# Palletizing robot arm, 450 kg class

**Who needs it and why**
- Packing plants for feed, cement and drinks, which stack whole layers or several bags at a time.
- We sell through integrators. They build the cell, bolt the robot to our floor plate and service it themselves.

**Product**
- A four-axis robot arm that picks, turns and stacks loads and always keeps them level, also when power fails.
- Controller cabinet, gripper and fence are separate products.

**Targets**
- Payload: 450 kg, gripper included.
- Reach: 3.18 m from the base's turning axis to the tool's.
- Base turn: at least 320° in all, at 75°/s or more. Tool turn: 140°/s or more.
- Mass: at most 2,600 kg.
- Headroom: no part of the robot above 3.3 m in any working position.
- Supply: 400 V, 2.75 kW mean.
- Protection: IP67. Halls are dusty and hosed down, and lines run three shifts.
- Volume: 400 a year.
- Cost to build: at most €45,000 without the cabinet.

**Must fit**
- Our floor plate: eight M24 bolts at 400 mm radius, 37.5° and 52.5° to each side of the length axis, front and rear. Four guide sleeves in 45 mm holes at 62.5°.
- Grippers to ISO 9409-1, 200 mm circle, M12.
- Tool power, tool signals and two half-inch air lines, carried to the wrist.

**Safety and service**
- ISO 10218-1. A trapped person must be freed without drive power.
- An integrator's fitter changes any motor on site within an hour.

**Our shop and suppliers**
- Turning, milling, grinding, gear cutting, welding and sheet metal in house or nearby. Foundries for iron and light alloys, forges, moulders, platers, spring makers and electronics assemblers, and the usual drive and bearing catalogues.

**Design reasoning**

## What 450 kg at 3.18 m asks

The payload weighs 4,415 N. At full reach it tips the base with 4,415 × 3.18 = 14 kN m, and the links add an estimated 11 kN m. The arms are 1,280 and 1,350 mm long, on a shoulder 300 mm ahead of the waist axis. The tool axis is 290 mm ahead of the wrist pivot. With the arms at most 160° apart they span 2,590 mm, so reach is 300 + 2,590 + 290 = 3,180 mm.

## Keeping motors off the arm

| Choice | Taken | Alternative | Why it loses |
|---|---|---|---|
| Elbow drive | On the shoulder line, through crank and rod | Motor at the elbow | The shoulder then holds the payload at 2.59 m: 11.4 kN m. With the rod it holds it at 1.28 m: 5.7 kN m |
| Level tool | Two loops of tie rods | Powered wrist pivot | It must hold 4,415 × 0.29 = 1.28 kN m all the time, depends on its brake in a power cut, and adds a fifth motor and reducer to the cost |
| Shoulder balance | Spring cylinder | Counterweight | Taking off 6.9 kN m at a 0.9 m lever needs 780 kg. The robot would weigh about 2,960 kg |
| Waist motor | Beside a hollow reducer | On the waist axis | It blocks the way for cables |

## Tie rods that never fold flat

The upper arm works from 20° above level to 120° below. The link's front leg stands at 40°, square to the middle of that range, so at both ends it is still 20° from folding. Its lever there is 540 × sin 20° = 185 mm, and the payload puts 1,280 / 0.185 = 6.9 kN in the rod. A 55 × 5 tube (785 mm²) sees 9 MPa. The rear leg, 450 mm at 158°, does the same for the lower arm.

A front leg of 1,100 mm would halve the force, but lift the wrist tower to 3.33 m. With 540 mm the top is 2.97 m.

## Weight behind, spring in front

Payload and a wrist of about 120 kg load the elbow with 570 × 9.81 × 1.35 = 7.5 kN m, more than its drive's rating. The crank therefore carries a counterweight, which leaves an estimated 5.0 kN m.

The shoulder needs an estimated 12.1 kN m. The balancer hangs from the elbow and pulls on a pin 297 mm from the shoulder axis. Over the range its length changes by 262 mm. Two packs of three nested springs give about 67 N/mm in series, so the pull grows by 18 kN, from 11 to about 29 kN. The shoulder keeps an estimated 5.2 kN m.

## Torque and speed, axis by axis

Waist, shoulder and elbow share one motor type: 35 N m, 100 N m peak, 3,600 rpm. Shoulder and elbow share one reducer type. That serves the cost aim and the integrator's spares. Efficiency is taken as 0.8.

- **Shoulder, elbow:** 35 × 251 × 0.8 = 7.0 kN m rated, against 5.2 and 5.0. The reducer limits the peak to 17.5. 85°/s takes 3,560 rpm. Eighteen M16 screws hold each output by friction: 18 × 130 kN × 0.107 m × 0.085 = 21 kN m at full preload. Tightening scatter can take that below the 17.5 peak, so the sum must be redone with the least preload and the tightening method chosen to suit.
- **Waist:** ratio 37.34 × 124/22 = 210, so 85°/s takes 2,980 rpm. The 12.2 kN m peak turns the payload alone (450 × 3.18² = 4,550 kg m²) at 2.7 rad/s²; the links' inertia lowers that.
- **Tool:** 8 × 125 × 0.8 = 800 N m. A 1.2 × 1.0 m layer of 450 kg has 92 kg m² and reaches 160°/s in about 0.3 s.

The two arm reducers sit in the frame's cheeks, one in each. A trunnion in the lower arm runs in a bearing in the crank, so both share the arm's side tilt. The reducers' own main bearings carry waist and tool.

## Eight lines through a turning waist

Four motor cables, two tool cables and two air hoses rise through a 95 mm sleeve. They hang free over about 0.5 m. If only that length twists, half a turn makes 360° a metre, which is just the rating of the robot cable chosen. Clamps on the frame, in the lower arm's foot, under its fork and in the upper arm give each joint its own length to bend.

## Stops

One waist pin leans 16° either way and stops the frame at 182°. Shoulder and elbow meet polyurethane dampers with soft aluminium cores, which crush in a full-speed run. Pin and dampers are then renewed.

## Materials and processes at 400 a year

Sand patterns pay at this volume. Welded links would need cut plates, jigs and long seams for every piece, which works against the cost aim.

| Pieces | Material | Process and what it asks |
|---|---|---|
| Base, frame, arms, crank, parallel rod, gear covers | Ductile iron | Sand cast with draft; machined only where something fits or a fixture grips |
| Counterweight | Cast iron | Sand cast round one core; the room is filled with steel shot in resin |
| Link, wrist housing | Aluminium A356 | Sand cast; they hang far out, where mass costs torque |
| Tie rods | S355 tube, ductile iron eyes | Tubes sawn, eyes sand cast; bonded and cross-pinned |
| Joint shafts and pins | 42CrMo4; trunnion C45 | Turned from tempered bar, seats ground |
| Waist gears | 42CrMo4 | Hobbed; pinion teeth induction-hardened |
| Balancer springs | Spring steel | Coiled, ends ground |
| Lid, connector plates | Steel DC01 | Laser-cut, zinc plated |

Motors, reducers, bearings, seals, nuts and connectors are bought.

## Building and servicing it

1. Sleeve, waist reducer and centre gear go on the base, then the frame, screwed from below.
2. Crank and lower arm go in together between the cheeks. Reducers, covers and motors follow from outside.
3. Parallel rod, waist motor, upper arm, counterweight and wrist follow.
4. The balancer is closed on the bench. Two jack screws hold it at its mounting length.
5. Link, tie rods and balancer are hung, then the harness is pulled in.

Each motor has four flange screws and one plug. Its pinion is keyed and drawn in by a screw, so it comes out with the motor and no fitting force passes the motor's bearings.

## Check against the brief

- **Payload 450 kg:** to be tested. Rated torque exceeds the estimated need at shoulder and elbow. The castings' stress, estimated at 90 MPa, the reducers' tilting load and the output screws' grip at least preload are open and must be calculated.
- **Reach:** met, 3,180 mm, with the tool face 545 mm above the floor.
- **Level, also without power:** met by the rods, as long as their arms: 1,280 and 1,350 mm.
- **Base turn:** met, 360° at 85°/s (asked: 320° at 75°/s). **Tool turn:** met, 160°/s (140°/s).
- **Mass:** met, 2,310 kg (limit 2,600). **Headroom:** met, 2.97 m (limit 3.3).
- **400 V:** met. **2.75 kW mean:** to be tested over a pallet cycle.
- **IP67 and three-shift life:** to be tested, once the lives of reducers, bearings and balancer springs are worked out.
- **Floor plate:** met, eight M24 holes at 400 mm radius, 37.5° and 52.5°, and four of 45 mm at 62.5°. **Gripper face:** met, eleven M12 threads and a 12 mm dowel hole on 200 mm.
- **Tool lines:** met, two cables and two half-inch hoses.
- **ISO 10218-1:** not met yet. Four key-locked buttons release the brakes without drive power, but need the cabinet's 24 V. In a power cut they would free nobody, so they must get a stored 24 V supply of their own before release. The model still lacks that supply. The rest is to be tested.
- **Motor change in an hour:** to be tested.
- **400 a year:** the processes suit it. **€45,000:** not costed; the parts list has to be priced. Passive levelling, shared motors and sand castings serve it.

Weak spots still open: the waist lines have no margin if the duct grips them. Their twist must be measured; if it exceeds the rating, the waist must be held to ±160°, the brief's 320°. The balancer pulls on an overhung shaft, so two cross ribs tie the upper arm's hubs together. The shaft's fatigue strength needs its own sum.

design.py (build123d, millimetres) builds the pieces and their assembly, and ends with product, the parts list, where each made piece names the folder of its shop programs. Its other words: bodies: what moves as one, the first standing still; joins: how the copies of a body hold; joints: a tree, each at 0 in the pose drawn; loops: pins that close a linkage; couples: gears, screws, belts and cables; followers: pushed along until they touch; springs: their two ends; cables: drawn only; order: each copy with the way it comes from, and how far; show: about six seconds of the product at work; stands: false if it is held, hung or bolted down; mounted: what a wall, door or bench holds; pushed: stays until it is moved on; bends: pressed aside as the other moves; part_of: the larger machine; carries: the load of its use; yearly: how many are made in a year; spec: the ratings, loads, sizes and flows of such a product; drives: what moves each axis; tools: tool points with their payload; unit: two parts of one bought reducer or screw. Part 1 of 5:

FILE: design.py
"""Four-axis palletizing robot: 450 kg payload, 3,180 mm reach, low wrist.

The links are drawn as seen from the robot's right: X forward, Y up, Z toward the viewer (the near side), each about its own pivot.
The base and the round pieces stand on their own Z axis.
"""
import math
from collections import defaultdict, namedtuple
from contextlib import contextmanager
from functools import cache

from build123d import *


Eye = namedtuple("Eye", "x y r")  # in an outline: an arc about this point; a plain (x, y, r) is a corner rounded by r
Seat = namedtuple("Seat", "name x y d mouth floor lead on long wide", defaults=(1, Plane.XY, 0, 0))  # a milled bore or face
Drilling = namedtuple("Drilling", "at along d depth tap thread ream pitch sink", defaults=(0, 0, False, 0, 0))
Turning = namedtuple("Turning", "start outside inside threads edge roots", defaults=((), (), 0.5, ()))  # steps (diameter, up to z) from start; roots: shoulders (z, radius)
Ring = namedtuple("Ring", "bore d width")
Key = namedtuple("Key", "wide high long sunk")
Motor = namedtuple("Motor", "side body flange pilot circle screw shaft socket key stator rotor draw plug")
Reducer = namedtuple("Reducer", "body length rim under over circle count screw output bore race cranks planet post bolt bolts dowel dowel_at")


def polar(radius, angle, centre=(0, 0)):
    return centre[0] + radius * math.cos(math.radians(angle)), centre[1] + radius * math.sin(math.radians(angle))


def circle_of(diameter, count, first=0.0, centre=(0, 0)):
    return [polar(diameter / 2, first + 360 * k / count, centre) for k in range(count)]


# ---------------------------------------------------------------- axes
SHOULDER = (300, 814.5)
LOWER_ARM, UPPER_ARM, CRANK = 1280, 1350, 500
FLANGE_OUT, FLANGE_DOWN = 290, 270
REAR_LEG, FRONT_LEG = polar(450, 158), polar(540, 40)  # the short sides of the two levelling loops
TIE_LUG = (SHOULDER[0] + REAR_LEG[0], SHOULDER[1] + REAR_LEG[1])
BALANCER_LUG = (343, 1108)
AXIS_2, AXIS_3 = -9.5, -4.5
RANGE_1, RANGE_2, RANGE_3, RANGE_4 = (-180, 180), (-42, 85), (-20, 120), (-300, 300)
PLAN = Plane(origin=(0, 0, 0), x_dir=(1, 0, 0), z_dir=(0, 1, 0))  # a link seen from above
SIDES = (1, -1)  # near, far

# ---------------------------------------------------------------- shop sizes
STOCK, DRAFT = 4, 2
COUNTERSINK = 0.5  # breaks the mouth of a hole that stays open in a flat face
EDGE_BREAK = 0.3  # the chamfer mill takes this off the milled edges that a hand meets; they are drawn square
PRESS, SLIP, SPIGOT_PLAY, BEARING_FIT = 0.075, 0.04, 0.12, 0.015  # on the shaft's diameter: s6, f7, f7 on large sizes, k5
SEAT_FIT = 0.03  # a bearing's seat is this much under its outer ring: N7
SLIDE_FIT = 0.02  # of each bearing that can't be adjusted only one ring is tight; the other has this play: g6, G6
PITCH = {3: 0.5, 4: 0.7, 5: 0.8, 6: 1, 8: 1.25, 10: 1.5, 12: 1.75, 16: 2, 20: 2.5, 24: 3, 40: 1.5, 60: 2, 70: 2, 208: 3}
PORT_PITCH = {10: 1, 12: 1.5, 20: 1.5, 30: 1.5}  # ports for plugs, couplings and breathers: DIN 3852-1, ISO 9974-1
CLEAR = {3: 3.4, 4: 4.5, 5: 5.5, 6: 6.6, 8: 9, 10: 11, 12: 13.5, 16: 17.5, 20: 22, 24: 30}
CORD, GROOVE_DEPTH, GROOVE_WIDTH = 3, 2.4, 4  # O-rings are squeezed by a fifth
LOCK_SCREW, LOCK_LENGTH, LOCK_DEPTH = 8, 16, 1  # the wrist shaft, the tie rods' pins and the seal rings have a groove for a set screw
DOWELS = {8: 20, 12: 30, 16: 40}  # diameter: length; each is pressed half way into one piece
ZERO_PIN, ZERO_R, WAIST_ZERO, FLANGE_ZERO = 8, 238, (312, 0), 11.25  # at each axis's zero a gauge's pins enter a reamed hole on both sides of the joint

# ---------------------------------------------------------------- bought units, insides
ELBOW_BEARING, TAPER_BEARING = Ring(70, 110, 25), Ring(60, 95, 23)  # 32014 X, 32012 X
EYE_BEARING, ROD_BEARING = Ring(40, 80, 23), Ring(50, 90, 23)  # 22208 E, 22210 E
KM8, KM12, KM14 = Ring(40, 58, 9), Ring(60, 80, 11), Ring(70, 92, 12)
EYE_SEAL, PIVOT_SEAL, LINK_SEAL = Ring(55, 72, 8), Ring(60, 80, 8), Ring(75, 95, 10)
INNER_SEAL, OUTER_SEAL, SLEEVE_SEAL = Ring(80, 100, 10), Ring(65, 110, 10), Ring(105, 130, 12)
MAIN_MOTOR = Motor(side=180, body=195, flange=20, pilot=114.3, circle=200, screw=12, shaft=45, socket=28, key=Key(8, 7, 36, 4), stator=156, rotor=94, draw=10, plug=32)
WRIST_MOTOR = Motor(side=130, body=155, flange=14, pilot=110, circle=145, screw=8, shaft=30, socket=16, key=Key(5, 5, 36, 3), stator=112, rotor=66, draw=5, plug=25)
MOTOR_NOSE, MOTOR_SOCKET, MOTOR_SPIGOT, MOTOR_SPIGOT_END = 24, 50, 6, 8
MOTOR_SEALS = {MAIN_MOTOR: Ring(45, 62, 7), WRIST_MOTOR: Ring(30, 47, 7)}  # DIN 3760, in the spigot: they keep the gear oil from winding and brake
LIP_SQUEEZE = 0.4  # their free lips are this much smaller than the shaft
DRAW_THREAD = 20  # each pinion slides into its motor's shaft on a DIN 6885 key, and a screw along its axis draws its collar onto the shaft's nose
ARM_GEAR = Reducer(body=345, length=140, rim=395, under=85, over=120, circle=372, count=24, screw=12, output=290, bore=44, race=25, cranks=78, planet=62,
                   post=(115, 19.5), bolt=16, bolts=((115, -19.5), (115, -6.5), (115, 6.5), (115, 19.5), (90, -8), (90, 8)), dowel=12, dowel_at=polar(112, 60))  # 21 kN m on an oily face
WAIST_GEAR = Reducer(body=480, length=125, rim=546, under=52, over=82, circle=514, count=24, screw=12, output=425, bore=120, race=25, cranks=135, planet=56,
                     post=(175, 15), bolt=16, bolts=((166, -13.5), (166, -4.5), (166, 4.5), (166, 13.5)), dowel=12, dowel_at=(135, 0))
WRIST_GEAR = Reducer(body=200, length=95, rim=244, under=45, over=80, circle=224, count=16, screw=8, output=168, bore=26, race=14, cranks=45, planet=35,
                     post=(64, 15), bolt=10, bolts=((52, -40), (52, 0), (52, 40)), dowel=8, dowel_at=(72, 0))
CASE_DOWEL = polar(WAIST_GEAR.circle / 2, 180 - 180 / WAIST_GEAR.count)  # clocks the frame on the waist reducer
DOWEL_PLAY, DOWEL_FLOAT = 0.05, 2  # the waist case is ordered with its dowel hole as a radial slot, this much longer: the spigot centres, the dowel only clocks
OUTPUT_PILOT, WAIST_PILOT = 5, 190  # height of each reducer's pilot; the base's is a spigot that enters an H7 recess of the carrier
ARM_RATIO, WAIST_RATIO, WRIST_RATIO = 251.25, 37.34, 125.21
MODULE, PINION_TEETH, WHEEL_TEETH, BACKLASH = 3, 22, 124, 0.06  # the flanks bear 410 MPa at the rated torque and 650 at the peak

# ---------------------------------------------------------------- base
BASE_UNDER, BASE_TOP, FOOT_TOP, ZERO_PAD, NECK_TOP, BOX_TOP = 8, 92, 102, 126, 220, 215
BASE_HALF = [(400, 228, 110), (180, 402, 110), (-330, 396, 200), (-600, 352, 60)]
BASE_DOME = [(0, 60), (380, 60), (378, 88), (219, 138), (215, 176), (190, 184), (187, NECK_TOP + STOCK), (0, NECK_TOP + STOCK)]
BOX_ROWS = [(BASE_UNDER, -648, -335, 378), (BOX_TOP, -732, -425, 368)]  # z, rear, front, half width
BOX_WALL, BOX_CORNER, DUCT_WIDTH, DUCT_HUMP, BASE_WALL = 15, 60, 170, 156, 18
BOX_RAMP, RAMP_FOOT = [(-345, 60, 12), (345, 60, 12), (345, 88, 20), (180, 146, 200), (-180, 146, 200), (-345, 88, 20)], (-346, 0, 0)  # leads from the box's corners up to the duct
FOOT_CIRCLE, BOLT_ANGLES, GUIDE_ANGLE, GUIDE_HOLE = 400, (37.5, 52.5), 62.5, 45
FLOOR_BOLT = FOOT_TOP + 4  # drawn down to the floor; the rest is in the foundation
LID_X, LID_SIZE, LID_SEAT, SHEET = -574, (236, 640), 208, 4
LID_OPENING, PANEL_OPENING, OPENING_CORNER = (172, 584), (490, 90), 20
LID_FOAM, LID_REBATE, PANEL_FOAM, PANEL_GROOVE, GASKET_BAND = 5, 3.4, 3, 2, 13  # lid and panel seat on metal, and squeeze closed-cell EPDM by a third inside their screws
HOOD_SHEET, HOOD_GAP = 1.5, 1.2  # the sockets' gaskets, free and squeezed
LID_SCREWS = [(x, y) for x in (-108, 108) for y in (-285, -95, 95, 285)]
PANEL_SIZE, PANEL_CORNER, PANEL_SEAT, PANEL_SCREWS = (560, 150), 10, 1, [(x, y) for x in (-268, -134, 0, 134, 268) for y in (-66, 66)]
STOP_AT, STOP_PIVOT, STOP_BOSS, STOP_TOP = (0, 335), 70, 146, 394
# The pin leans over, and stops the waist at 182 degrees each way. It bears the drive's peak with 390 MPa. A crash at full speed with the drive running on (10.5 kJ)
# bends it 26 degrees and leaves 30 of it above the lug's edge; its flank lasts to 15 kJ. To renew it, the plug is unscrewed and the dowel drawn by its M16 thread.
STOP_D, STOP_DOWEL, STOP_SWING = 55, 25, 16
STOP_DOWEL_END, STOP_DOWEL_LENGTH, STOP_PLUG, STOP_WALL = 285, 100, 30, 400
STOP_SLOT = (STOP_BOSS - STOP_PIVOT) * math.tan(math.radians(STOP_SWING)) + STOP_D / 2 / math.cos(math.radians(STOP_SWING)) + 0.3

# ---------------------------------------------------------------- frame
DRUM_UNDER, DECK_UNDER, DECK_TOP, DRUM_R, DECK_HALF = NECK_TOP + WAIST_GEAR.over, 402, 460, 293, 372
OUTPUT_FACE, CHEEK_IN, COVER_SEAT, MOTOR_SEAT = 155, 200, 300, 344  # from the arm's plane, both sides
NEAR_OUT, FAR_OUT, TIE_FACE, BALANCER_FACE = 295, 259, 332, 268
NEAR_CHEEK = [(15, DECK_UNDER + 2, 30), (455, DECK_UNDER + 2, 55), Eye(*SHOULDER, 274), Eye(*TIE_LUG, 74), (15, 715, 150)]
FAR_CHEEK = [(40, DECK_UNDER + 2, 30), (455, DECK_UNDER + 2, 55), Eye(*SHOULDER, 268), (405, 1066, 30), Eye(*BALANCER_LUG, 58), (225, 1105, 80), (40, 935, 200)]
CHEEK_HOLLOWS = [[(66, 722, 20), (72, 905, 200), (176, 1042, 16), (-50, 1030, 20), (-54, 945, 40), (-85, 905, 14)],
                 [(46, 464, 20), (200, 464, 20), (200, 598, 14), (120, 652, 200), (78, 712, 14), (46, 700, 14)],
                 [(344, 464, 20), (438, 464, 20), (486, 664, 14), (420, 612, 120), (344, 582, 14)]]
CHEEK_FOOT = [(150, -270, 8), (400, -270, 10), (400, -218, 10), (214, -218, 10)]
CLAMP_LUG, CLAMP_LUG_LEAN = (150, 1036), 132.5  # cast on for the vises and milled off to a stub
CHEEK_RIB = [(385, 450, 12), (455, 450, 12), (512, 625, 12), (440, 618, 12), (380, 580, 12)]
CHEEK_POCKET = [(80, 485, 20), (195, 485, 20), (245, 436, 20), (405, 436, 22), (448, 600, 20), (300, 545, 260), (80, 655, 20)]
DECK = [(-190, -DECK_HALF, 25), (195, -DECK_HALF, 25), (215, -255, 30), (440, -235, 25), (440, 235, 25), (215, 255, 30), (195, DECK_HALF, 25), (-190, DECK_HALF, 25),
        (-262, 255, 90), Eye(0, 0, 316), (-196, -262, 40)]
CABLE_WINDOW, CABLE_WINDOW_SIZE, CHEEK_COVE = (272, 530), (112, 66), 20
WAIST_MOTOR_ANGLE, WAIST_MOTOR_SEAT = 123, 466
WAIST_MOTOR = polar(MODULE * (PINION_TEETH + WHEEL_TEETH) / 2, WAIST_MOTOR_ANGLE)
WHEEL_UNDER, WHEEL_WIDTH, WHEEL_CIRCLE, WHEEL_BORE = 376, 24, 141, 125  # the gear passes freely over the bearing's journal
WHEEL_BEARING, WHEEL_BEARING_SEAT = Ring(120, 150, 16), 430  # 61824 C3
WAIST_FILLER = (-150, -110)
CHEEK_PADS, REAR_PAD = [(145, 632), (455, 632)], (38, 626)
COVER_D, COVER_CIRCLE, COVER_SCREWS, COVER_RIM, COVER_BORE = 452, 426, 16, 12, 398
OIL_PLUGS, OIL_DRAIN, OIL_VENT, COVER_PAD = [polar(172, a) for a in (90, 152)], polar(172, 270), polar(172, 106), polar(164, 30)
DAMPER, DAMPER_BACK, DAMPER_SCREWS = (85, 36, 40), 4, [(-27, 0), (27, 0)]  # long, wide, thick
# The end stops of shoulder and elbow spring for 4; then a soft aluminium core is upset, and the damper is renewed. The blow goes from lug to frame, past the reducer.
# At full speed and load the shoulder (2.6 kJ) stands after 26, or 7 degrees; the rising elbow (1.3 kJ) after 17, before the counterweight meets the base
STOP_DAMPER, CRUSH_CORE = (85, 36, 64), (28, 60)
DAMPER_R, DAMPER_Z, LUG_HALF, LUG_WEDGE, LUG_END, OVERRUN = 222, 177, 26, 15, 196, 0.5  # each damper touches this many degrees past the working range
BLOCK_FACE, BLOCK_LENGTH = 164, 52  # the pilot rims of arm and crank pass the frame's stop blocks with 4 to spare on each side
ARMS_APART = 70.5  # from square, either way: half a degree past the working range
ARM_LUG, CRANK_LUG = 70, 103  # where each link carries its stop lug, degrees

# ---------------------------------------------------------------- lower arm: y, rear, front, crown of the front, half width at the rear and at the front
ARM_ROWS = [(20, -60, 216, 36, 108, 140), (200, -42, 226, 38, 108, 142), (380, -38, 222, 38, 108, 142), (560, -38, 207, 37, 108, 139), (740, -39, 184, 36, 108, 134),
            (880, -43, 160, 34, 110, 130), (990, -52, 138, 26, 128, 138), (1090, -63, 118, 15, 160, 163), (1185, -73, 99, 9, 173, 174), (1275, -74, 78, 6, 172, 173)]
# The harness is clamped in the foot and under the fork, so that each joint bends a length of its own: the shoulder to a radius of 60, the elbow to 130
FOOT_CLAMP, FOOT_CLAMP_LEAN, FOOT_CLAMP_SCREWS, FORK_CLAMP, FORK_CLAMP_PAD = (66, 108), 105, [(-22, 0), (22, 0)], (24, 960), 132
ARM_WALL, FOOT_R, FOOT_RIM, FOOT_WEB, SCOOP_Z = 13, 216, 62, 120, 92
# The core narrows toward the foot and the dish is set away from the arm, so walls and rim are thickest where the load turns into the foot
ARM_THROAT = [(80, -28, 110, 10, 84, 88), (185, -28, 204, 34, 92, 116), (380, -34, 214, 38, 102, 134)]
DISH_AT, DISH_R = (-5, -6), 188
FOOT_RIB = [(40, -11, 8), (230, -11, 8), (230, 11, 8), (40, 11, 8)]
FLARED_RIB = [(40, -11, 8), (166, -11, 24), (180, -90, 8), (205, -90, 8), (205, 90, 8), (180, 90, 8), (166, 11, 24), (40, 11, 8)]  # the one under the arm
FRONT_HAUNCH, FRONT_HAUNCH_END, FRONT_SLOPE = [(40, -20, 50), (233, -20, 50), (219, 100, 400), (217, 240, 50), (40, 240, 50)], 132, 14  # leads the arm's front into the rim
REAR_HAUNCH, REAR_HAUNCH_END = [Eye(0, 0, FOOT_R), (10, 340, 10), (-30, 340, 10), (-52, 214, 80)], 84  # the rim climbs a ramp into the arm's back
REAR_RAMP = [(-20, -50, 4), (-20, 100, 4), (-260, 100, 2), (-110, 52, 100)]
FORK_IN, FORK_OUT, FORK_R = 108, 180, 88
FORK_FACET = [(74, 1138, 10), (160, 915, 10), (220, 915, 10)]  # the flat on the arm's front that leads into the fork
ARM_NECK = [(990, -52, 138, 26, 112, 118), (1090, -63, 100, 26, 112, 118), (1185, -73, 63, 26, 112, 118)]  # the core's top: the wall behind that flat thickens toward the fork's legs
FORK_GAP = [(-200, 1010, 10), (-20, 1085, 60), *FORK_FACET, (220, 1420, 10), (-200, 1420, 10)]
FOOT_TURN, TRUNNION_SEAT, TRUNNION_FLANGE, TRUNNION_PILOT, TRUNNION_SCREWS = 20, -76, 16, 60, circle_of(116, 8)
CRANK_BEARING = 112  # the crank runs on the lower arm's trunnion, so both reducers share the arm's tilting moment

# ---------------------------------------------------------------- crank: x, bottom, top, far, near
CRANK_ROWS = [(-110, -160, 150, 104, 152), (-200, -165, 112, 92, 152), (-290, -148, 52, 10, 140), (-380, -108, 54, -66, 100), (-460, -72, 50, -78, 80), (-520, -62, 40, -78, 78)]
CRANK_HOLLOW = [(-225, -158, 4, 82, 148), (-290, -142, 14, 20, 134), (-380, -102, 40, -58, 94), (-432, -78, 50, -70, 80)]
CRANK_MOUTH, CRANK_MOUTH_R = (-316, -36), 24  # rounds the end of the hollow's opening into the rod's way
CRANK_RELIEF = [(-170, 6, 5), (-170, 150, 5), (-400, 150, 5), (-400, 78, 5)]  # lets the lower arm come within 18 degrees
CRANK_HUB, CRANK_IN, CRANK_HALF, ROD_GAP = 205, 100, 80, 40
CRANK_PAD, CRANK_PAD_FACE = [(-410, -12), (-410, -48)], 102
WEIGHT_TILT, WEIGHT_SEAT, CRANK_HEEL = 15, (-650, -14), (-548, -90)
CRANK_TAIL = [Eye(-CRANK, 0, 68), (-590, -22, 12), (-712, 9, 12), (*polar(185, 180 - WEIGHT_TILT, CRANK_HEEL), 12), (*CRANK_HEEL, 30)]
WEIGHT_SCREWS, WEIGHT_DOWELS = [(x, y) for x in (-32, 32) for y in (-59, 59)], [(0, -59), (0, 59)]
WEIGHT_EYES = [(-212, -85), (-212, 85)]  # threads for lifting eyes, over the centre of gravity
WEIGHT_ROWS = {0: [(-62, 103), (-390, 103), (-365, -83), (-285, -274), (-142, -274)], 125: [(-62, 103), (-378, 103), (-353, -80), (-273, -274), (-131, -274)],  # about the seat's middle
               200: [(-70, 1), (-347, 44), (-324, -114), (-254, -274), (-115, -274)], 300: [(-76, -51), (-308, 15), (-277, -132), (-211, -274), (-104, -274)]}
# one stout core, printed along the whole underside, leaves a room that is filled with steel shot in resin
WEIGHT_CORE = {60: [(-134, -30), (-332, -18), (-314, -78), (-222, -310), (-188, -310)], 80: [(-105, 62), (-339, 60), (-312, -76), (-220, -310), (-186, -310)],
               114: [(-106, 58), (-334, 58), (-308, -76), (-216, -310), (-182, -310)], 180: [(-121, -28), (-304, 4), (-286, -100), (-204, -310), (-170, -310)],
               254: [(-122, -68), (-276, -24), (-256, -116), (-180, -310), (-146, -310)]}
WEIGHT_TONGUE = [(57, -4, 12), (67, 90, 12), (-180, 93, 12), (-154, -5, 12)]
TONGUE_GAP = (-76, 90, -20, 30, 4)  # the rod's way goes right through between the two tongues, and its floor ends 9 thick
WEIGHT_RECESS, WEIGHT_STEP, WEIGHT_LEAN = [(-152, -290, 4), (-60, -290, 4), (-60, -30, 4), (-105, -30, 12)], (-130, -185), 10  # the front is set back between and under its two wings
WEIGHT_RELIEF = [(0, 120, 200), (0, -120, 200), (42, -296, 4), (80, -296, 4), (80, 296, 4), (42, 296, 4)]

# ---------------------------------------------------------------- upper arm
BEAM = [(-400, 22, 30), (120, 30, 100), (330, 92, 600), Eye(UPPER_ARM, 0, 68), (1150, 142, 1500), (450, 290, 3000), (-135, 366, 170), (-275, 170, 200), (-420, 95, 30)]
BEAM_ROOT = [Eye(-CRANK, 0, 70), (-400, 14, 40), (-95, 14, 30), Eye(0, 0, 86), (115, 52, 60), (292, 76, 14), (280, 128, 14), (-310, 140, 120)]
HUB_RIB_X, HUB_RIB_THICK, HUB_RIB_TOP, HUB_RIB_FOOT, HUB_RIB_FILLET = 80, 16, 130, 44, 18  # two cross ribs in the hollow tie the hubs together against the balancer's overhung pull
HUB_RIB = [(-HUB_RIB_THICK / 2, HUB_RIB_FOOT, HUB_RIB_FILLET), *[(side * HUB_RIB_THICK / 2, HUB_RIB_TOP, 7) for side in (-1, 1)], (HUB_RIB_THICK / 2, HUB_RIB_FOOT, HUB_RIB_FILLET)]
BEAM_ROOM = [(-392, 50, 18), (-300, 38, 100), *[(side * HUB_RIB_X + x, y, r) for side in (-1, 1) for x, y, r in HUB_RIB], (130, 49, 100), (330, 106, 600),
             (1285, -45, 20), (1285, 76, 20), (1150, 128, 1000), (450, 276, 3000), (-128, 351, 155), (-264, 158, 200), (-392, 92, 18)]
BEAM_HALF, ROOT_HALF, HUB_FACE, HUB_GAP, NOSE_FACE, BEAM_WALL = 90, 98, 100, 42, 92, 11
HUB_GAP_END, HUB_GAP_ROUND = -140, 36  # the gap between the hubs runs out round, behind their roots
BEAM_WINDOWS, BEAM_WINDOW_SIZE, BEAM_SLOPE = [(110, 222), (535, 162)], (250, 84), -8
ARM_CLAMP, ARM_CLAMP_LEAN, ARM_CLAMP_SCREWS, CLAMP_HIGH = (-24, 112), 110, [(0, -13), (0, 13)], BEAM_HALF - BEAM_WALL
NOSE_WINDOW, LINER, LINER_AT, LINER_SLOPE = (1130, 1275, -55, 55, 30), (24, 4), (1200, -35), -9  # a strip lines the cables' way out, and stands above its edges
BEAM_PADS, PAD_PITCH, PAD_FACE = [(360, 182), (1137, 46)], 42, 95

# ---------------------------------------------------------------- link
LINK = [Eye(0, 0, 84), (275, 262, 300), Eye(*FRONT_LEG, 52), (0, 344, 2500), Eye(*REAR_LEG, 54), (-240, 108, 330)]
LINK_IN, LINK_OUT, LINK_REAR, LINK_FRONT, LINK_THICK, LINK_RAMP, LINK_LEAN = 186, 328, 318, 248, 52, 135, 10
LINK_POCKETS = [[(-352, 205, 18), (-340, 135, 18), (-172, 95, 18), (-198, 256, 18)], [(140, 330, 18), (165, 165, 18), (275, 280, 200), (350, 312, 16), (335, 360, 16)]]
LINK_WINDOW, UPPER_TIE = (-16, 212), 164

# ---------------------------------------------------------------- wrist
TOWER_FOOT = -156
TOWER = [Eye(0, 0, 60), (156, TOWER_FOOT, 30), (352, TOWER_FOOT, 45), Eye(*FRONT_LEG, 56), (160, 15, 115)]
TOWER_FACE = [(-200, 169), (-20, 168), (232, 146), (290, 127), (450, 125)]  # y, z
TOWER_POCKET = [(178, -122, 22), (320, -122, 22), Eye(370, 180, 28), (178, -55, 60)]
TOWER_HOLLOW = [(66, -48, 10), (112, -58, 10), (158, -88, 10), (160, -44, 60), (322, 186, 9), (304, 198, 9), (172, 2, 100), (66, 22, 10)]  # on the inside
WRIST_ARM = [Eye(0, 0, 58), (160, -156, 30), (335, -156, 18), (335, -108, 18)]
WRIST_IN, WRIST_OUT, WRIST_SEAT, WRIST_MOTOR_SEAT, WRIST_R = 98, 186, -160, -100, 126
PLATE_SCREWS, CLAMP_AT, SADDLE_SCREWS = [(305, 15), (338, 85)], (176, -114), [(0, -37), (0, 37)]
WRIST_CLAMP, WRIST_CLAMP_TURN, WRIST_CLAMP_SCREWS = (178, 112), 32, [(0, -13), (0, 13)]  # takes the pull of the wrist motor's cable
TOOL_CIRCLE, TOOL_PLACES, TOOL_PILOT = 200, 12, 125  # ISO 9409-1-200-11-M12: an H7 pilot, and a 12 H7 dowel hole in the twelfth place

# ---------------------------------------------------------------- rods and balancer
EYE_R, EYE_HALF, EYE_STAND, EYE_LENGTH, EYE_SOCKET, EYE_CROSS_PIN = 62.5, 25, 30, 235, 165, 195
TUBE_D, TUBE_WALL, TUBE_END, SOCKET_D = 55, 5, EYE_SOCKET + 1, 72
PIN_SHANK, PIN_DEPTH, PIN_COLLAR = 45, 42, 18
ANCHOR_SHANK, ANCHOR_DEPTH, ANCHOR_FACE = 55, 36, 262  # the balancer's lower pin
TIE_SCREW = 16  # draws that pin and each elbow shaft onto its collar with 130 kN
ROD_R, ROD_HALF, ROD_WIDTH, ROD_PIN_FACE = 68, 33, 100, 76
CAN_D, CAN_BORE, CAN_THREAD, CAN_TOP, CAN_LENGTH, CAN_END, CAN_LIP = 220, 204, 208, 120, 795, 34, 10
BAR_D, BAR_BORE, BAR_SHOULDER, PISTON, GUIDE_PLATE = 80, 56, 66, 24, 10
SPRINGS = {"Outer": (200, 22, 6.25, 0), "Middle": (152, 17, 8, 5), "Inner": (114, 13, 10.5, 10)}  # outside diameter, wire, active coils, height of its seats
SPRING_FREE = 425  # of the outer one: the drawbar pulls with 11 kN at the dead point and 29 kN at full stroke, where the preset wires see 700 to 800 MPa


# ================================================================ features
def outline(points, inset=0.0):
    """The face inside corners and eyes, which are listed anticlockwise."""
    spots = [(Vector(p[0], p[1]), p.r if isinstance(p, Eye) else 0) for p in points]
    out = [(b - a).normalized().rotate(Axis.Z, -math.degrees(math.acos((ra - rb) / (b - a).length))) for (a, ra), (b, rb) in zip(spots, spots[1:] + spots[:1])]
    arcs = []
    for point, (centre, radius), before, after in zip(points, spots, out[-1:] + out, out):
        if not radius:
            radius = math.copysign(point[2], before.cross(after).Z)
            centre -= (before + after) * (radius / (1 + before.dot(after)))
        arcs.append(Edge.make_tangent_arc(centre + before * (radius - inset), before.rotate(Axis.Z, 90), centre + after * (radius - inset)))
    return Face(Wire([edge for arc, following in zip(arcs, arcs[1:] + arcs[:1]) for edge in (arc, Edge.make_line(arc @ 1, following @ 0))]))


def oblong(x0, x1, y0, y1, r):
    return [(x0, y0, r), (x1, y0, r), (x1, y1, r), (x0, y1, r)]


def centred(size, r, at=(0, 0)):
    return oblong(at[0] - size[0] / 2, at[0] + size[0] / 2, at[1] - size[1] / 2, at[1] + size[1] / 2, r)


def slab(points, z0, z1, edge=0.0, draft=DRAFT, on=Plane.XY):
    """An outline drawn from z0 to z1 with draft, its far edge rounded."""
    with BuildPart() as part:
        extrude(Pos(0, 0, z0) * outline(points), abs(z1 - z0), dir=(0, 0, 1), taper=draft)
        if edge:
            fillet(part.faces().sort_by(Axis.Z)[-1].edges(), edge)
    return on.location * (part.part if z1 > z0 else part.part.mirror(Plane.XY.offset(z0)))


def twin_slab(points, half, edge=0.0, draft=DRAFT, middle=0.0):
    """A slab to each side of a parting plane."""
    return slab(points, middle, middle + half, edge, draft) + slab(points, middle, middle - half, edge, draft)


def boss(at, radius, z0, z1, edge=0.0, draft=DRAFT, on=Plane.XY):
    """A round boss that grows from z0 to z1."""
    with BuildPart() as part:
        with Locations(Plane((*at[:2], z0), x_dir=(1, 0, 0), z_dir=(0, 0, z1 - z0))):
            Cone(radius, radius - abs(z1 - z0) * math.tan(math.radians(draft)), abs(z1 - z0), align=(Align.CENTER, Align.CENTER, Align.MIN))
        if edge:
            fillet(part.edges().filter_by(GeomType.CIRCLE).sort_by(SortBy.RADIUS)[0], edge)
    return on.location * part.part


def oval_pad(holes, z0, z1):
    """A raised pad round two holes."""
    return slab([Eye(*at, 18) for at in holes], z0, z1, 3, 5)


def lathed(points, radius=0.0):
    """The solid of revolution of (r, z) points about Z; radius rounds the corners between its ends."""
    with BuildPart() as part:
        with BuildSketch(Plane.XZ) as section:
            Polygon(*points, align=None)
            if radius:
                low, high = min(z for _, z in points), max(z for _, z in points)
                fillet([v for v in section.vertices() if v.X > 0 and low + 0.01 < v.Y < high - 0.01], radius)
        revolve(axis=Axis.Z)
    return part.part


def tube(bore, d, z0, z1):
    return lathed([(bore / 2, z0), (d / 2, z0), (d / 2, z1), (bore / 2, z1)])


def blend(part, radius):
    """Rounds the seam that the last feature has made."""
    fillet(part.edges(Select.NEW), radius)


def faced(name, at, d, z, side=1, on=Plane.XY, long=0, wide=0, stock=STOCK):
    """A face at z that is milled from that side."""
    return Seat(name, *at[:2], d, z + side * (stock + 1), z, 0, on, long, wide)


def tapped(size, thread, points, z, side=1, on=Plane.XY, depth=None, port=False):
    """Tapped holes in a face at z that looks toward side; a port has the fine pitch."""
    pitch = (PORT_PITCH if port else PITCH)[size]
    return [Drilling(on.from_local_coords((x, y, z)), on.z_dir * -side, round(size - pitch + 0.01, 1), depth or thread + 3 * pitch, size, thread, pitch=pitch) for x, y in points]


def drilled(d, depth, points, z, side=1, on=Plane.XY, ream=False):
    return [Drilling(on.from_local_coords((x, y, z)), on.z_dir * -side, d, depth, ream=ream) for x, y in points]


def countersunk(holes):
    return [hole._replace(sink=(hole.tap or hole.d) + 2 * COUNTERSINK) for hole in holes]


def seat_room(seat):
    """What the cutter takes out, with the lead-in chamfer at the mouth."""
    r, depth = seat.d / 2, abs(seat.mouth - seat.floor)
    if seat.long or seat.wide:
        room = slab(oblong(-seat.long / 2, seat.long / 2, -seat.wide / 2, seat.wide / 2, r), 0, depth, draft=0)
    else:
        room = lathed([(0, 0), (r, 0), *([(r, depth - seat.lead)] if seat.lead else []), (r + seat.lead, depth), (0, depth)])
    return seat.on.location * Plane((seat.x, seat.y, seat.floor), x_dir=(1, 0, 0), z_dir=(0, 0, seat.mouth - seat.floor)).location * room


def hole_room(hole):
    """A drilled hole with its point; a thread is plain, at its major diameter."""
    r = hole.d / 2
    wall = [(hole.tap / 2, -1), (hole.tap / 2, hole.thread), (r, hole.thread)] if hole.tap else [(r, -1)]
    if hole.sink:
        wall[:1] = [(hole.sink / 2 + 1, -1), (hole.sink / 2 - COUNTERSINK, COUNTERSINK)]
    return Plane(hole.at, z_dir=hole.along).location * lathed([(0, -1), *wall, (r, hole.depth), (0, hole.depth + 0.6 * r)])


def machine(seats=(), holes=()):
    """Cuts seats and holes in the part that is being built."""
    for rooms in ([seat_room(seat) for seat in seats], [hole_room(hole) for hole in holes]):
        if rooms:
            add(rooms, mode=Mode.SUBTRACT, clean=False)


def radial(at, z, angle):
    """A plane whose Z points away from an axis of the link."""
    return Plane((*at, z), x_dir=(0, 0, 1), z_dir=(*polar(1, angle), 0))


def lock_top(shaft):
    return shaft / 2 - LOCK_DEPTH + LOCK_LENGTH


def lock_holes(planes, shaft, rim):
    """From the rim of a boss to its shaft: a way for the key, then the set screw's thread."""
    top = lock_top(shaft) + 2
    return [hole for on in planes for hole in (*drilled(CLEAR[LOCK_SCREW], rim - top, [(0, 0)], rim, on=on), *tapped(LOCK_SCREW, LOCK_LENGTH + 4, [(0, 0)], top, on=on))]


def thirds(bolts):
    """A reducer's output bolts: the same group on each of the carrier's three posts."""
    return [polar(r, post + a) for post in (0, 120, 240) for r, a in bolts]


def case_screws(gear, centre=(0, 0)):
    return circle_of(gear.circle, gear.count, 0, centre)


def motor_screws(motor, centre=(0, 0)):
    return circle_of(motor.circle, 4, 45, centre)


def dowel_holes(d, points, z, side=1, on=Plane.XY, play=0.0):
    return drilled(d + play, DOWELS[d] / 2 + 2, points, z, side, on, ream=True)


def grown(size, by):
    return size[0] + 2 * by, size[1] + 2 * by


def gasket_bed(at, opening, mouth, floor):
    """The step round an opening in which its foam gasket lies."""
    return Seat("gasket bed", *at, 2 * (OPENING_CORNER + GASKET_BAND + 1), mouth, floor, 0, Plane.XY, *grown(opening, GASKET_BAND + 1))


def pin_seat(at, face, side, through):
    """The boss face and the H7 bore of an eye pin."""
    return [faced("pin boss", at, 112, face, side), Seat("pin bore H7", *at, PIN_SHANK, face, face - side * through)]


# ================================================================ base
FLOOR_BOLTS = [polar(FOOT_CIRCLE, end + way * a) for end in (0, 180) for way in SIDES for a in BOLT_ANGLES]
GUIDE_HOLES = [polar(FOOT_CIRCLE, end + way * GUIDE_ANGLE) for end in (0, 180) for way in SIDES]
FEET = [(end + way * 50) for end in (0, 180) for way in SIDES]
BOX_FOOT, BOX_HEAD = (Vector(rear, 0, z) for z, rear, _, _ in BOX_ROWS)
PANEL = Plane((BOX_FOOT + BOX_HEAD) / 2, x_dir=(0, -1, 0), z_dir=Vector(0, -1, 0).cross(BOX_HEAD - BOX_FOOT))  # the box's leaning back
FAR_WALL = Plane(origin=(0, 0, 0), x_dir=(-1, 0, 0), z_dir=(0, 1, 0))
SLEEVE_SEAT, SLEEVE_PILOT, SLEEVE_SCREWS = NECK_TOP - 16, 110, circle_of(132, 4, 45)
WAIST_DRAIN = radial((0, 0), NECK_TOP - 10, 70).offset(188)
STOP_SCREWS = [(-72, 0), (72, 0)]
DRIVER_WAY = polar(WAIST_GEAR.circle / 2, 135)  # on the stand the waist is turned to bring each case screw over this hole, for a straight driver from below
BOX_FLOOR, STANDOFF, LAMINATE, BOARD_CORNER = 24, 12, 1.6, 3
BOARDS = {"Measurement board": ((-560, -215), (100, 130)), "Brake board": ((-560, 235), (100, 90))}  # place and size
BATTERY_AT, EARTH_AT, UNIT_SCREWS, DUCT_MOUTH, DUCT_ROOF = (-560, -118), (-574, 140), [(-50, 0), (50, 0)], -470, BASE_TOP - 14
# Each earth lead has a stud of its own, set dry. Its lug lies on a milled pad that is masked from the paint, under a toothed washer and a nut: IEC 60204-1
EARTH_PAD, EARTH_STUDS = 36, circle_of(22, 2, 90, EARTH_AT)
DUCT, SEAL_SCREWS = (BOX_FLOOR + DUCT_ROOF) / 2, [(DUCT_MOUTH - 27, s * 66) for s in SIDES]  # the cable seal's feet take the harness's pull
LINK_SOCKET, BATTERY_SOCKET, RESOLVER_SOCKETS = (-40, -38), (-28, 56), [(x, y) for x in (2, 25) for y in (42, 54)]  # on the measurement board
SUPPLY_SOCKET, BRAKE_SOCKET, KEY_SOCKET, BUTTON_SOCKETS = (-24, -34), (16, -34), (-40, -24), [(-40, y) for y in (27, 15, 3, -9)]  # on the brake board


def board_screws(name, centre=(0, 0)):
    long, wide = BOARDS[name][1]
    return [(centre[0] + i * (long / 2 - 6), centre[1] + j * (wide / 2 - 6)) for i in SIDES for j in SIDES]


BOX_SCREWS = [*[at for name, (centre, _) in BOARDS.items() for at in board_screws(name, centre)], *[(BATTERY_AT[0] + x, BATTERY_AT[1] + y) for x, y in UNIT_SCREWS], *SEAL_SCREWS]
BASE_SEATS = [
    *[faced("foot", polar(FOOT_CIRCLE - 20, a), 290, 0, -1) for a in FEET],
    faced("spigot top", (0, 0), WAIST_PILOT + 12, NECK_TOP + OUTPUT_PILOT),
    Seat("sleeve seat", 0, 0, 152, NECK_TOP + OUTPUT_PILOT, SLEEVE_SEAT),
    Seat("sleeve pilot H8", 0, 0, SLEEVE_PILOT, SLEEVE_SEAT, SLEEVE_SEAT - 13, 1.5),
    *[faced("bolt seat", at, 50, FOOT_TOP, stock=12) for at in FLOOR_BOLTS],
    faced("stop boss", STOP_AT, 24, STOP_BOSS, long=200, wide=104),
    faced("lid seat", (LID_X, 0), 42, LID_SEAT, long=LID_SIZE[0] + 2, wide=LID_SIZE[1] + 2, stock=BOX_TOP - LID_SEAT),
    gasket_bed((LID_X, 0), LID_OPENING, LID_SEAT, LID_SEAT - LID_REBATE),
]
NECK_FACE, EARTH_FACE = Seat("reducer face and spigot", 0, 0, 384, NECK_TOP + OUTPUT_PILOT + 0.5, NECK_TOP, 0), faced("earth pad", EARTH_AT, 50, EARTH_PAD, stock=2)
PANEL_SEATS = [faced("panel seat", (0, 0), 24, PANEL_SEAT, 1, PANEL, *grown(PANEL_SIZE, 8))]
BASE_HOLES = [
    *drilled(CLEAR[24], FOOT_TOP + 1, FLOOR_BOLTS, FOOT_TOP),
    *countersunk(drilled(GUIDE_HOLE, FOOT_TOP + 3, GUIDE_HOLES, FOOT_TOP + 2)),
    *tapped(WAIST_GEAR.bolt, 30, thirds(WAIST_GEAR.bolts), NECK_TOP),
    *dowel_holes(WAIST_GEAR.dowel, [WAIST_GEAR.dowel_at], NECK_TOP),
    *drilled(25, 40, [DRIVER_WAY], 132),
    *drilled(ZERO_PIN, 16, [WAIST_ZERO], ZERO_PAD, ream=True),
    *drilled(12, BOX_FLOOR - BASE_UNDER + 1, [(100, 0)], BASE_UNDER, -1),  # drains what runs down the cable sleeve
    *tapped(6, 12, SLEEVE_SCREWS, SLEEVE_SEAT),
    *tapped(4, 9, BOX_SCREWS, BOX_FLOOR),
    *tapped(6, 14, EARTH_STUDS, EARTH_PAD),
    *tapped(10, 13, [(0, 0)], 0, on=WAIST_DRAIN, depth=114, port=True),
    *tapped(6, 16, [(LID_X + x, y) for x, y in LID_SCREWS], LID_SEAT),
    *drilled(8.5, 48, [(-295, 90), (295, 90)], 0, on=PANEL),  # these empty the lid's recess
    *tapped(6, 14, PANEL_SCREWS, PANEL_SEAT, on=PANEL),
    *tapped(6, 14, [(STOP_AT[0] + x, STOP_AT[1] + y) for x, y in STOP_SCREWS], STOP_BOSS),
    *drilled(STOP_DOWEL, STOP_WALL - STOP_DOWEL_END + 1, [(0, STOP_PIVOT)], STOP_WALL, on=FAR_WALL, ream=True),
    *tapped(STOP_PLUG, 17, [(0, STOP_PIVOT)], STOP_WALL, on=FAR_WALL, depth=19.5, port=True),
    *tapped(16, 30, [(-20, 56)], 399, on=Plane.XZ),
    *tapped(6, 7, [(-590, 80)], 375, on=Plane.XZ), *tapped(6, 7, [(-518, 135)], 372, on=Plane.XZ),  # earth points
    *drilled(8, 10, [(0, 22)], 400, on=Plane.XZ), *drilled(8, 10, [(0, 22)], 410, on=Plane.YZ),  # these mark the base's axes
]


def cable_box(wall, z0, z1, edge):
    """The box with its leaning back and front, or the room inside its walls."""
    (low, rear, front, half), (high, top_rear, top_front, top_half) = BOX_ROWS
    at = lambda a, b, z: a + (b - a) * (z - low) / (high - low)
    with BuildPart() as part:
        with BuildSketch(Plane.XZ):
            Polygon((at(rear, top_rear, z0) + 1.6 * wall, z0), (at(front, top_front, z0) - wall, z0), (at(front, top_front, z1) - wall, z1), (at(rear, top_rear, z1) + 1.6 * wall, z1), align=None)
        extrude(amount=half, both=True)
        with BuildSketch(Plane.YZ):
            Polygon((wall - half, low), (half - wall, low), (top_half - wall, high), (wall - top_half, high), align=None)
        extrude(amount=top_rear, mode=Mode.INTERSECT)
        fillet([e for e in part.edges() if z0 + 1 < e.center().Z < z1 - 1], BOX_CORNER - wall)
        fillet(part.faces().filter_by(Plane.XY).sort_by(Axis.Z)[0 if wall else 1:].edges(), edge)
    return part.part


BASE_PLAN = [(412, 0, 1500), *BASE_HALF, *[(x, -y, r) for x, y, r in BASE_HALF[::-1]]]


@cache
def base_body():
    with BuildPart() as part:
        add(slab(BASE_PLAN, BASE_UNDER, BASE_TOP, 14))
        add(lathed(BASE_DOME, 12))
        blend(part, 14)
        pad = slab([(346, -110, 30), (417, -117, 30), (434, 0, 400), (417, 117, 30), (346, 110, 30)], BASE_UNDER, FOOT_TOP + 2, 8, 3)
        foot = slab(oblong(362, 420, -118, 118, 26), BASE_UNDER, -STOCK)
        add([Rot(0, 0, angle) * shape for angle in FEET for shape in (pad, foot)])
        blend(part, 4)
        add([Pos(STOP_AT) * slab(oblong(-96, 96, -48, 46, 20), 80, STOP_BOSS + STOCK), slab(oblong(180, 345, -60, 60, 24), 80, ZERO_PAD, 10, 12)])  # for the stop pin and the zero mark
        blend(part, 4)
        add(cable_box(0, BASE_UNDER, BOX_TOP, 16))
        blend(part, 14)
        add(slab(oblong(-460, -120, -104, 104, 30), 80, DUCT_HUMP, 12, 10))
        add(Pos(RAMP_FOOT) * Rot(0, -5, 0) * slab(BOX_RAMP, -70, 0, 10, 0, Plane.YZ))
        add(slab(centred(grown(PANEL_SIZE, 3), 13), -5, PANEL_SEAT + STOCK, on=PANEL))
        add(boss((0, 0), WAIST_PILOT / 2 + STOCK, NECK_TOP, NECK_TOP + OUTPUT_PILOT + STOCK))
    return part.part


@cache
def base_rooms():
    """The cable box with its duct to the waist, the stop pin's slot, and the pockets between the ribs underneath"""
    with BuildPart() as duct:
        add(cable_box(BOX_WALL, BOX_FLOOR, LID_SEAT - 24, 8))
        add(slab(oblong(DUCT_MOUTH, -320, -DUCT_WIDTH / 2 - BOX_WALL, DUCT_WIDTH / 2 + BOX_WALL, 6), BASE_UNDER, BASE_TOP, 3), mode=Mode.SUBTRACT)
        add(boss(EARTH_AT, 23, BOX_FLOOR - 1, EARTH_PAD + 2, draft=5), mode=Mode.SUBTRACT)
        add([slab(oblong(DUCT_MOUTH - 40, 0, -DUCT_WIDTH / 2, DUCT_WIDTH / 2, 20), BOX_FLOOR, DUCT_ROOF, 10),
             slab(oblong(-368, 0, -78, 78, 20), 60, DUCT_HUMP - 16, 10), lathed([(0, BOX_FLOOR), (156, BOX_FLOOR), (152, 168), (52, 180), (50, NECK_TOP + 40), (0, NECK_TOP + 40)], 20),
             slab(centred(LID_OPENING, OPENING_CORNER, (LID_X, 0)), 170, BOX_TOP + 20, draft=0), slab(centred(PANEL_OPENING, OPENING_CORNER), -40, 20, draft=0, on=PANEL)])
    roof = lathed([(0, -20), (520, -20), (520, BASE_TOP - BASE_WALL), (360, BASE_TOP - BASE_WALL), (210, 122), (0, 122)])
    pockets = [[(172, -32, 14), (376, -146, 20), (376, 146, 20), (172, 32, 14)], [(-45, -168, 14), (-112, -376, 20), (112, -376, 20), (45, -168, 14)],
               [(45, 168, 14), (81, 268, 20), (-81, 268, 20), (-45, 168, 14)]]
    corners = [[(168, 52, 14), (363, 162, 20), (132, 358, 20), (63, 163, 14), (134, 122, 150)],
               [(-68, 160, 14), (-132, 356, 20), (-332, 188, 20), (-332, 103, 20), (-143, 103, 14)], [(-336, 272, 14), (-208, 379, 14), (-336, 377, 14)]]
    pockets += [oblong(x - 22, x + 22, 294, 378, 12) for x in (-90, 90)]
    pockets += [*corners, *[[(x, -y, r) for x, y, r in points[::-1]] for points in corners]]
    return [duct.part, Pos(STOP_AT) * slab(oblong(-STOP_SLOT, STOP_SLOT, -STOP_D / 2 - 2, STOP_D / 2 + 2, 8), STOP_PIVOT - 42, STOP_BOSS + 30, draft=0), *[slab(points, -20, 130, draft=1) & roof for points in pockets]]


@cache
def make_base():
    with BuildPart() as part:
        add(base_body())
        add(base_rooms(), mode=Mode.SUBTRACT)
        add(tube(WAIST_PILOT - SPIGOT_PLAY, NECK_FACE.d, NECK_FACE.floor, NECK_FACE.mouth), mode=Mode.SUBTRACT)
        machine([*BASE_SEATS, *PANEL_SEATS, EARTH_FACE], BASE_HOLES)
    return part.part

# ================================================================ frame
CASE_SEAT, FORK_LIFT_FACE = OUTPUT_FACE + ARM_GEAR.under, DECK_HALF - 3
DRUM_PADS, FLUTE_R, FLUTE_DEPTH = [a for a in range(0, 360, 15) if a % 180 != 90], 22, 10
STOP_BLOCKS = [(side, lug - limit + way * OVERRUN, way) for side, lug, limits in ((1, CRANK_LUG, RANGE_3), (-1, ARM_LUG, RANGE_2)) for limit, way in zip(limits, SIDES)]
FRAME_SEATS = [
    faced("waist face", (0, 0), 2 * DRUM_R + 8, DRUM_UNDER, -1, PLAN),
    Seat("waist case seat H7", 0, 0, WAIST_GEAR.body, DRUM_UNDER, DRUM_UNDER + 46, on=PLAN),
    Seat("centre gear bearing G6", 0, 0, WHEEL_BEARING.d + SLIDE_FIT, 413, WHEEL_BEARING_SEAT, 1.5, PLAN),
    Seat("relief", 0, 0, WHEEL_BEARING.d - 10, WHEEL_BEARING_SEAT, WHEEL_BEARING_SEAT + 3, 0, PLAN),
    faced("motor face", WAIST_MOTOR, 24, WAIST_MOTOR_SEAT, on=PLAN, long=196, wide=196),
    Seat("motor pilot H7", *WAIST_MOTOR, MAIN_MOTOR.pilot, WAIST_MOTOR_SEAT, WAIST_MOTOR_SEAT - 12, on=PLAN),
    faced("plug seat", WAIST_FILLER, 34, DECK_TOP - 1, on=PLAN, stock=2),
    faced("seal boss", (0, 0), 176, WAIST_MOTOR_SEAT, on=PLAN),
    Seat("sleeve seal seat H8", 0, 0, SLEEVE_SEAL.d, WAIST_MOTOR_SEAT, WAIST_MOTOR_SEAT - 14, on=PLAN),
    *[seat for s in SIDES for seat in (
        faced("fork-lift pad", (0, 430), 24, s * FORK_LIFT_FACE, s, long=420, wide=90, stock=5),
        faced("cover face", SHOULDER, COVER_D + 8, s * COVER_SEAT, s),
        Seat("cover pilot H8", *SHOULDER, COVER_BORE, s * COVER_SEAT, s * CASE_SEAT, 4.2),
        Seat("case seat H7", *SHOULDER, ARM_GEAR.body, s * CASE_SEAT, s * (CHEEK_IN - 1)))],
    *pin_seat(TIE_LUG, TIE_FACE, 1, PIN_DEPTH + 4),
    faced("balancer boss", BALANCER_LUG, 112, -ANCHOR_FACE, -1, stock=BALANCER_FACE + STOCK - ANCHOR_FACE), Seat("balancer pin bore H7", *BALANCER_LUG, ANCHOR_SHANK, -ANCHOR_FACE, ANCHOR_DEPTH + 2 - ANCHOR_FACE, 2),
    faced("clamping lug", polar(55, CLAMP_LUG_LEAN, CLAMP_LUG), 106, -CHEEK_IN - 9, -1, stock=17),
]
FORK_LIFT_HOLES = [(x, 428) for x in (-96, 96)]
DECK_HOLES = countersunk(drilled(8.5, 64, [(x, s * y) for x, y in ((-160, 325), (340, 150)) for s in SIDES], DECK_TOP, on=PLAN))  # these hold the casting on the machine
HARNESS_CLAMP, HARNESS_SCREWS = (170, 534), [(0, -58), (0, 58)]
FRAME_LOCK = radial(TIE_LUG, TIE_FACE - PIN_DEPTH / 2, 180)
FRAME_CIRCLES = [
    *tapped(WAIST_GEAR.screw, 24, case_screws(WAIST_GEAR), DRUM_UNDER, -1, PLAN),
    *tapped(MAIN_MOTOR.screw, 19, motor_screws(MAIN_MOTOR, WAIST_MOTOR), WAIST_MOTOR_SEAT, on=PLAN),
    *[hole for s in SIDES for hole in (
        *tapped(ARM_GEAR.screw, 24, case_screws(ARM_GEAR, SHOULDER), s * CASE_SEAT, s),
        *tapped(8, 18, circle_of(COVER_CIRCLE, COVER_SCREWS, 180 / COVER_SCREWS, SHOULDER), s * COVER_SEAT, s))],
]
FRAME_HOLES = [
    *lock_holes([FRAME_LOCK], PIN_SHANK, 45),
    *tapped(TIE_SCREW, 28, [BALANCER_LUG], -CHEEK_IN),
    *dowel_holes(WAIST_GEAR.dowel, [CASE_DOWEL], DRUM_UNDER, -1, PLAN),
    *drilled(ZERO_PIN, 24, [WAIST_ZERO], DECK_UNDER, -1, PLAN, ream=True),
    *drilled(ZERO_PIN, 44, [polar(ZERO_R, CRANK_LUG, SHOULDER)], NEAR_OUT, ream=True),
    *drilled(ZERO_PIN, FAR_OUT - CHEEK_IN + 1, [polar(ZERO_R, ARM_LUG, SHOULDER)], -FAR_OUT, -1, ream=True),
    *countersunk(tapped(10, 15, [REAR_PAD], COVER_SEAT - 1)),
    *tapped(20, 18, [WAIST_FILLER], DECK_TOP - 1, on=PLAN, depth=32, port=True),
    *[hole for a in DRUM_PADS for hole in countersunk(tapped(12, 12, [(0, 340)], DRUM_R, on=Plane.XY.rotated((0, a + 90, 0))))],  # for the cams of a position switch
    *[hole for s in SIDES for hole in countersunk([
        *tapped(20, 32, FORK_LIFT_HOLES, s * FORK_LIFT_FACE, s),
        *tapped(12, 14, CHEEK_PADS, s * (COVER_SEAT - 1), s)])],
    *tapped(6, 14, [(HARNESS_CLAMP[0], y) for _, y in HARNESS_SCREWS], DECK_TOP, on=PLAN),
]


def cheek(points, side, outside):
    """A cheek with a wide facet round its outer edge."""
    with BuildPart() as part:
        add(slab(points, side * (CHEEK_IN + 14), side * outside, 14, 11))
        add(slab(points, side * (CHEEK_IN + 14), side * CHEEK_IN, 8))
    return part.part


def cheek_grooves():
    """They thin the near cheek's rim from the inside, above and below its lifting pocket"""
    section = Plane.XZ * outline([(222, CHEEK_IN - 12, 4), (252, CHEEK_IN - 12, 4), (246, NEAR_OUT - 38, 9), (224, NEAR_OUT - 38, 9)])
    return [Pos(SHOULDER) * Rot(0, 0, start) * Solid.revolve(section, arc, Axis.Z) for start, arc in ((32, 80), (-34, 34))]


def cove(z, x0, x1):
    """The blend between the deck and a cheek's face that looks toward the near side."""
    y, r = DECK_TOP - 0.2, CHEEK_COVE
    return slab([(y - 4, z - 4, 1), (y + r + 2, z - 4, 1), (y + r + 2, z - 0.2, 1), (y, z - 0.2, r), (y, z + r + 2, 1), (y - 4, z + r + 2, 1)], x0, x1, draft=0, on=Plane.YZ)


def stop_block(side, way):
    """It meets the damper of a lug that lies along X, flat on its face."""
    face = STOP_DAMPER[2] - 1
    corners = [(-46, way * face, 4), (42, way * face, 4), (32, way * (face + BLOCK_LENGTH), 6), (-50, way * (face + BLOCK_LENGTH), 6)]
    return Pos(DAMPER_R, way * LUG_HALF) * Rot(0, 0, way * LUG_WEDGE) * slab(corners[::way], side * (CHEEK_IN + 10), side * BLOCK_FACE, 2)


@cache
def frame_body():
    with BuildPart() as drum:
        with BuildSketch(PLAN.offset(DRUM_UNDER - STOCK)) as section:
            Circle(DRUM_R)
            with Locations(*[polar(DRUM_R + FLUTE_R - FLUTE_DEPTH, a + 7.5) for a in range(0, 360, 15) if a % 180 not in (75, 90)]):
                Circle(FLUTE_R, mode=Mode.SUBTRACT)
            fillet(section.vertices(), 8)
        extrude(amount=DECK_UNDER + 10 - DRUM_UNDER + STOCK)
    with BuildPart() as near:
        add(cheek(NEAR_CHEEK, 1, NEAR_OUT))
        add(Pos(*SHOULDER, 250) * Rot(0, 0, 15) * slab(oblong(-33, 33, -30, 30, 29), 290, 252, 3, 5, Plane.YZ), mode=Mode.SUBTRACT)  # lifting pocket
        blend(near, 4)
        add([*[slab(points, CHEEK_IN - 1, NEAR_OUT - 22, 8) for points in CHEEK_HOLLOWS], boss(TIE_LUG, 48, CHEEK_IN - 1, NEAR_OUT - 33, 10), *cheek_grooves()], mode=Mode.SUBTRACT)
        add(boss(TIE_LUG, 46, NEAR_OUT - 20, TIE_FACE + STOCK, draft=8))
        blend(near, 8)
        add(slab(centred((52, 56), 12, REAR_PAD), NEAR_OUT - 21, COVER_SEAT - 1, 3))
    with BuildPart() as far:
        add([cheek(FAR_CHEEK, -1, FAR_OUT), boss(BALANCER_LUG, 40, -FAR_OUT + 40, -BALANCER_FACE - STOCK), slab(CHEEK_RIB, -CHEEK_IN - 6, -DAMPER_Z + 11, 6)])
        blend(far, 8)
        add(slab(CHEEK_POCKET, -FAR_OUT - 1, -CHEEK_IN - 20, 8, 4), mode=Mode.SUBTRACT)
        blend(far, 8)
        recess = Plane.XZ * outline([(212, -CHEEK_IN - 13, 8), (244, -CHEEK_IN - 13, 8), (250, 10 - CHEEK_IN, 4), (204, 10 - CHEEK_IN, 4)])
        add(Pos(SHOULDER) * Rot(0, 0, -32) * Solid.revolve(recess, 98, Axis.Z), mode=Mode.SUBTRACT)
    cheeks = []
    for side, blank in zip(SIDES, (near, far)):
        with BuildPart() as half:
            add(blank.part)
            add([boss(SHOULDER, COVER_D / 2 + 3, side * (CHEEK_IN + 16), side * (COVER_SEAT + STOCK), draft=1.5),
                 *[boss(at, 22, side * (CHEEK_IN + 18), side * (COVER_SEAT - 1)) for at in CHEEK_PADS]], clean=False)
            add([Pos(SHOULDER) * Rot(0, 0, angle) * stop_block(side, way) for s, angle, way in STOP_BLOCKS if s == side], clean=False)
        cheeks.append(half.part)
    with BuildPart() as part:
        add([slab(DECK, DECK_UNDER, DECK_TOP, 12, on=PLAN), boss((0, 0), 85, DECK_TOP - 10, WAIST_MOTOR_SEAT + STOCK, on=PLAN),
             Pos(WAIST_MOTOR[0], 0, -WAIST_MOTOR[1]) * slab(oblong(-94, 94, -94, 94, 24), DECK_TOP - 20, WAIST_MOTOR_SEAT + STOCK, on=PLAN),
             twin_slab([(380, DECK_UNDER + 5, 10), (452, DECK_UNDER + 5, 52), (478, 474, 12), (380, 452, 10)], CHEEK_IN + 12, draft=0),  # sill between the cheeks
             slab(oblong(-30, 30, DRUM_UNDER + 12, DECK_UNDER + 20, 8), DRUM_R - 20, FORK_LIFT_FACE - 1, 5, 0)])  # lug that meets the waist stop
        lug = Pos(CLAMP_LUG) * Rot(0, 0, CLAMP_LUG_LEAN) * slab(oblong(-20, 98, -11, 11, 8), -CHEEK_IN - 10, -CHEEK_IN - 26, draft=0)
        add([*cheeks, drum.part, lug], clean=False)
        add([cove(NEAR_OUT, 44, 194), cove(-CHEEK_IN, 50, 395)], clean=False)
    return part.part


@cache
def frame_rooms():
    """The waist's oil room, the two reducer bores, the cable windows and the hollow under the near cheek."""
    with BuildPart() as oil:
        r = WAIST_GEAR.body / 2 - STOCK
        add(lathed([(0, 260), (r, 260), (r, 352), (r + 16, 366), (r + 16, 420), (r + 4, 432), (110, 434), (96, 413), (61, 413), (61, 500), (0, 500)]))
        add(Pos(WAIST_MOTOR) * tube(0, 84, 364, 500))
    bore = lathed([(0, CHEEK_IN - 20), (ARM_GEAR.body / 2 - STOCK, CHEEK_IN - 20), (ARM_GEAR.body / 2 - STOCK, CASE_SEAT + STOCK), (COVER_BORE / 2 - STOCK, CASE_SEAT + STOCK),
                   (COVER_BORE / 2 - STOCK, COVER_SEAT + 20), (0, COVER_SEAT + 20)])
    long, high = CABLE_WINDOW_SIZE
    window = Pos(CABLE_WINDOW) * twin_slab(oblong(-long / 2, long / 2, -high / 2, high / 2, high / 2 - 1), COVER_SEAT + 20, draft=0)
    return [PLAN.location * oil.part, Pos(SHOULDER) * bore, Pos(SHOULDER) * Rot(180, 0, 0) * bore, window, slab(CHEEK_FOOT, DECK_UNDER - 20, DECK_TOP + 14, 8, on=PLAN)]


@cache
def make_frame():
    with BuildPart() as part:
        add(frame_body(), clean=False)
        add(frame_rooms(), mode=Mode.SUBTRACT, clean=False)
        machine(FRAME_SEATS, [*FRAME_CIRCLES, *FRAME_HOLES, *DECK_HOLES])
    return part.part


# ================================================================ gear cover: z = 0 on the cheek
COVER_TOP = MOTOR_SEAT - COVER_SEAT
COVER_FACE, COVER_SPIGOT, COVER_PLAY, COVER_PARTING = 29, 8, 0.16, 17
COVER_SCREW_SPOTS = circle_of(COVER_CIRCLE, COVER_SCREWS, 180 / COVER_SCREWS)
COVER_SEATS = [
    faced("motor face", (0, 0), 262, COVER_TOP),
    Seat("motor pilot H7", 0, 0, MAIN_MOTOR.pilot, COVER_TOP, 10),
    *[faced("screw seat", at, 30, COVER_RIM, stock=18) for at in COVER_SCREW_SPOTS],
    *[faced("plug seat", at, 34, COVER_FACE - 1, stock=2) for at in (*OIL_PLUGS, OIL_DRAIN)],
]
COVER_HOLES = [*drilled(CLEAR[8], COVER_RIM + 1, COVER_SCREW_SPOTS, COVER_RIM), *tapped(MAIN_MOTOR.screw, 18, motor_screws(MAIN_MOTOR), COVER_TOP, depth=22),
               *tapped(20, 20, [*OIL_PLUGS, OIL_DRAIN], COVER_FACE - 1, port=True), *tapped(10, 17, [OIL_VENT], COVER_FACE, port=True)]


@cache
def cover_body():
    r, spigot = COVER_D / 2, COVER_BORE / 2
    with BuildPart() as part:
        add(lathed([(0, COVER_PARTING - 1), (spigot - 14, COVER_PARTING - 1), (spigot - 11, -COVER_SPIGOT), (spigot + 3, -COVER_SPIGOT), (spigot + STOCK, -STOCK), (r - 1, -STOCK), (r, COVER_PARTING),
                    (r - 16, COVER_FACE), (128, COVER_FACE), (125, COVER_TOP + STOCK), (0, COVER_TOP + STOCK)]))
        add(Pos(COVER_PAD) * Rot(0, 0, 30) * slab(centred((34, 34), 6), COVER_FACE - 1, COVER_FACE + 3, 2, 5))
    return part.part
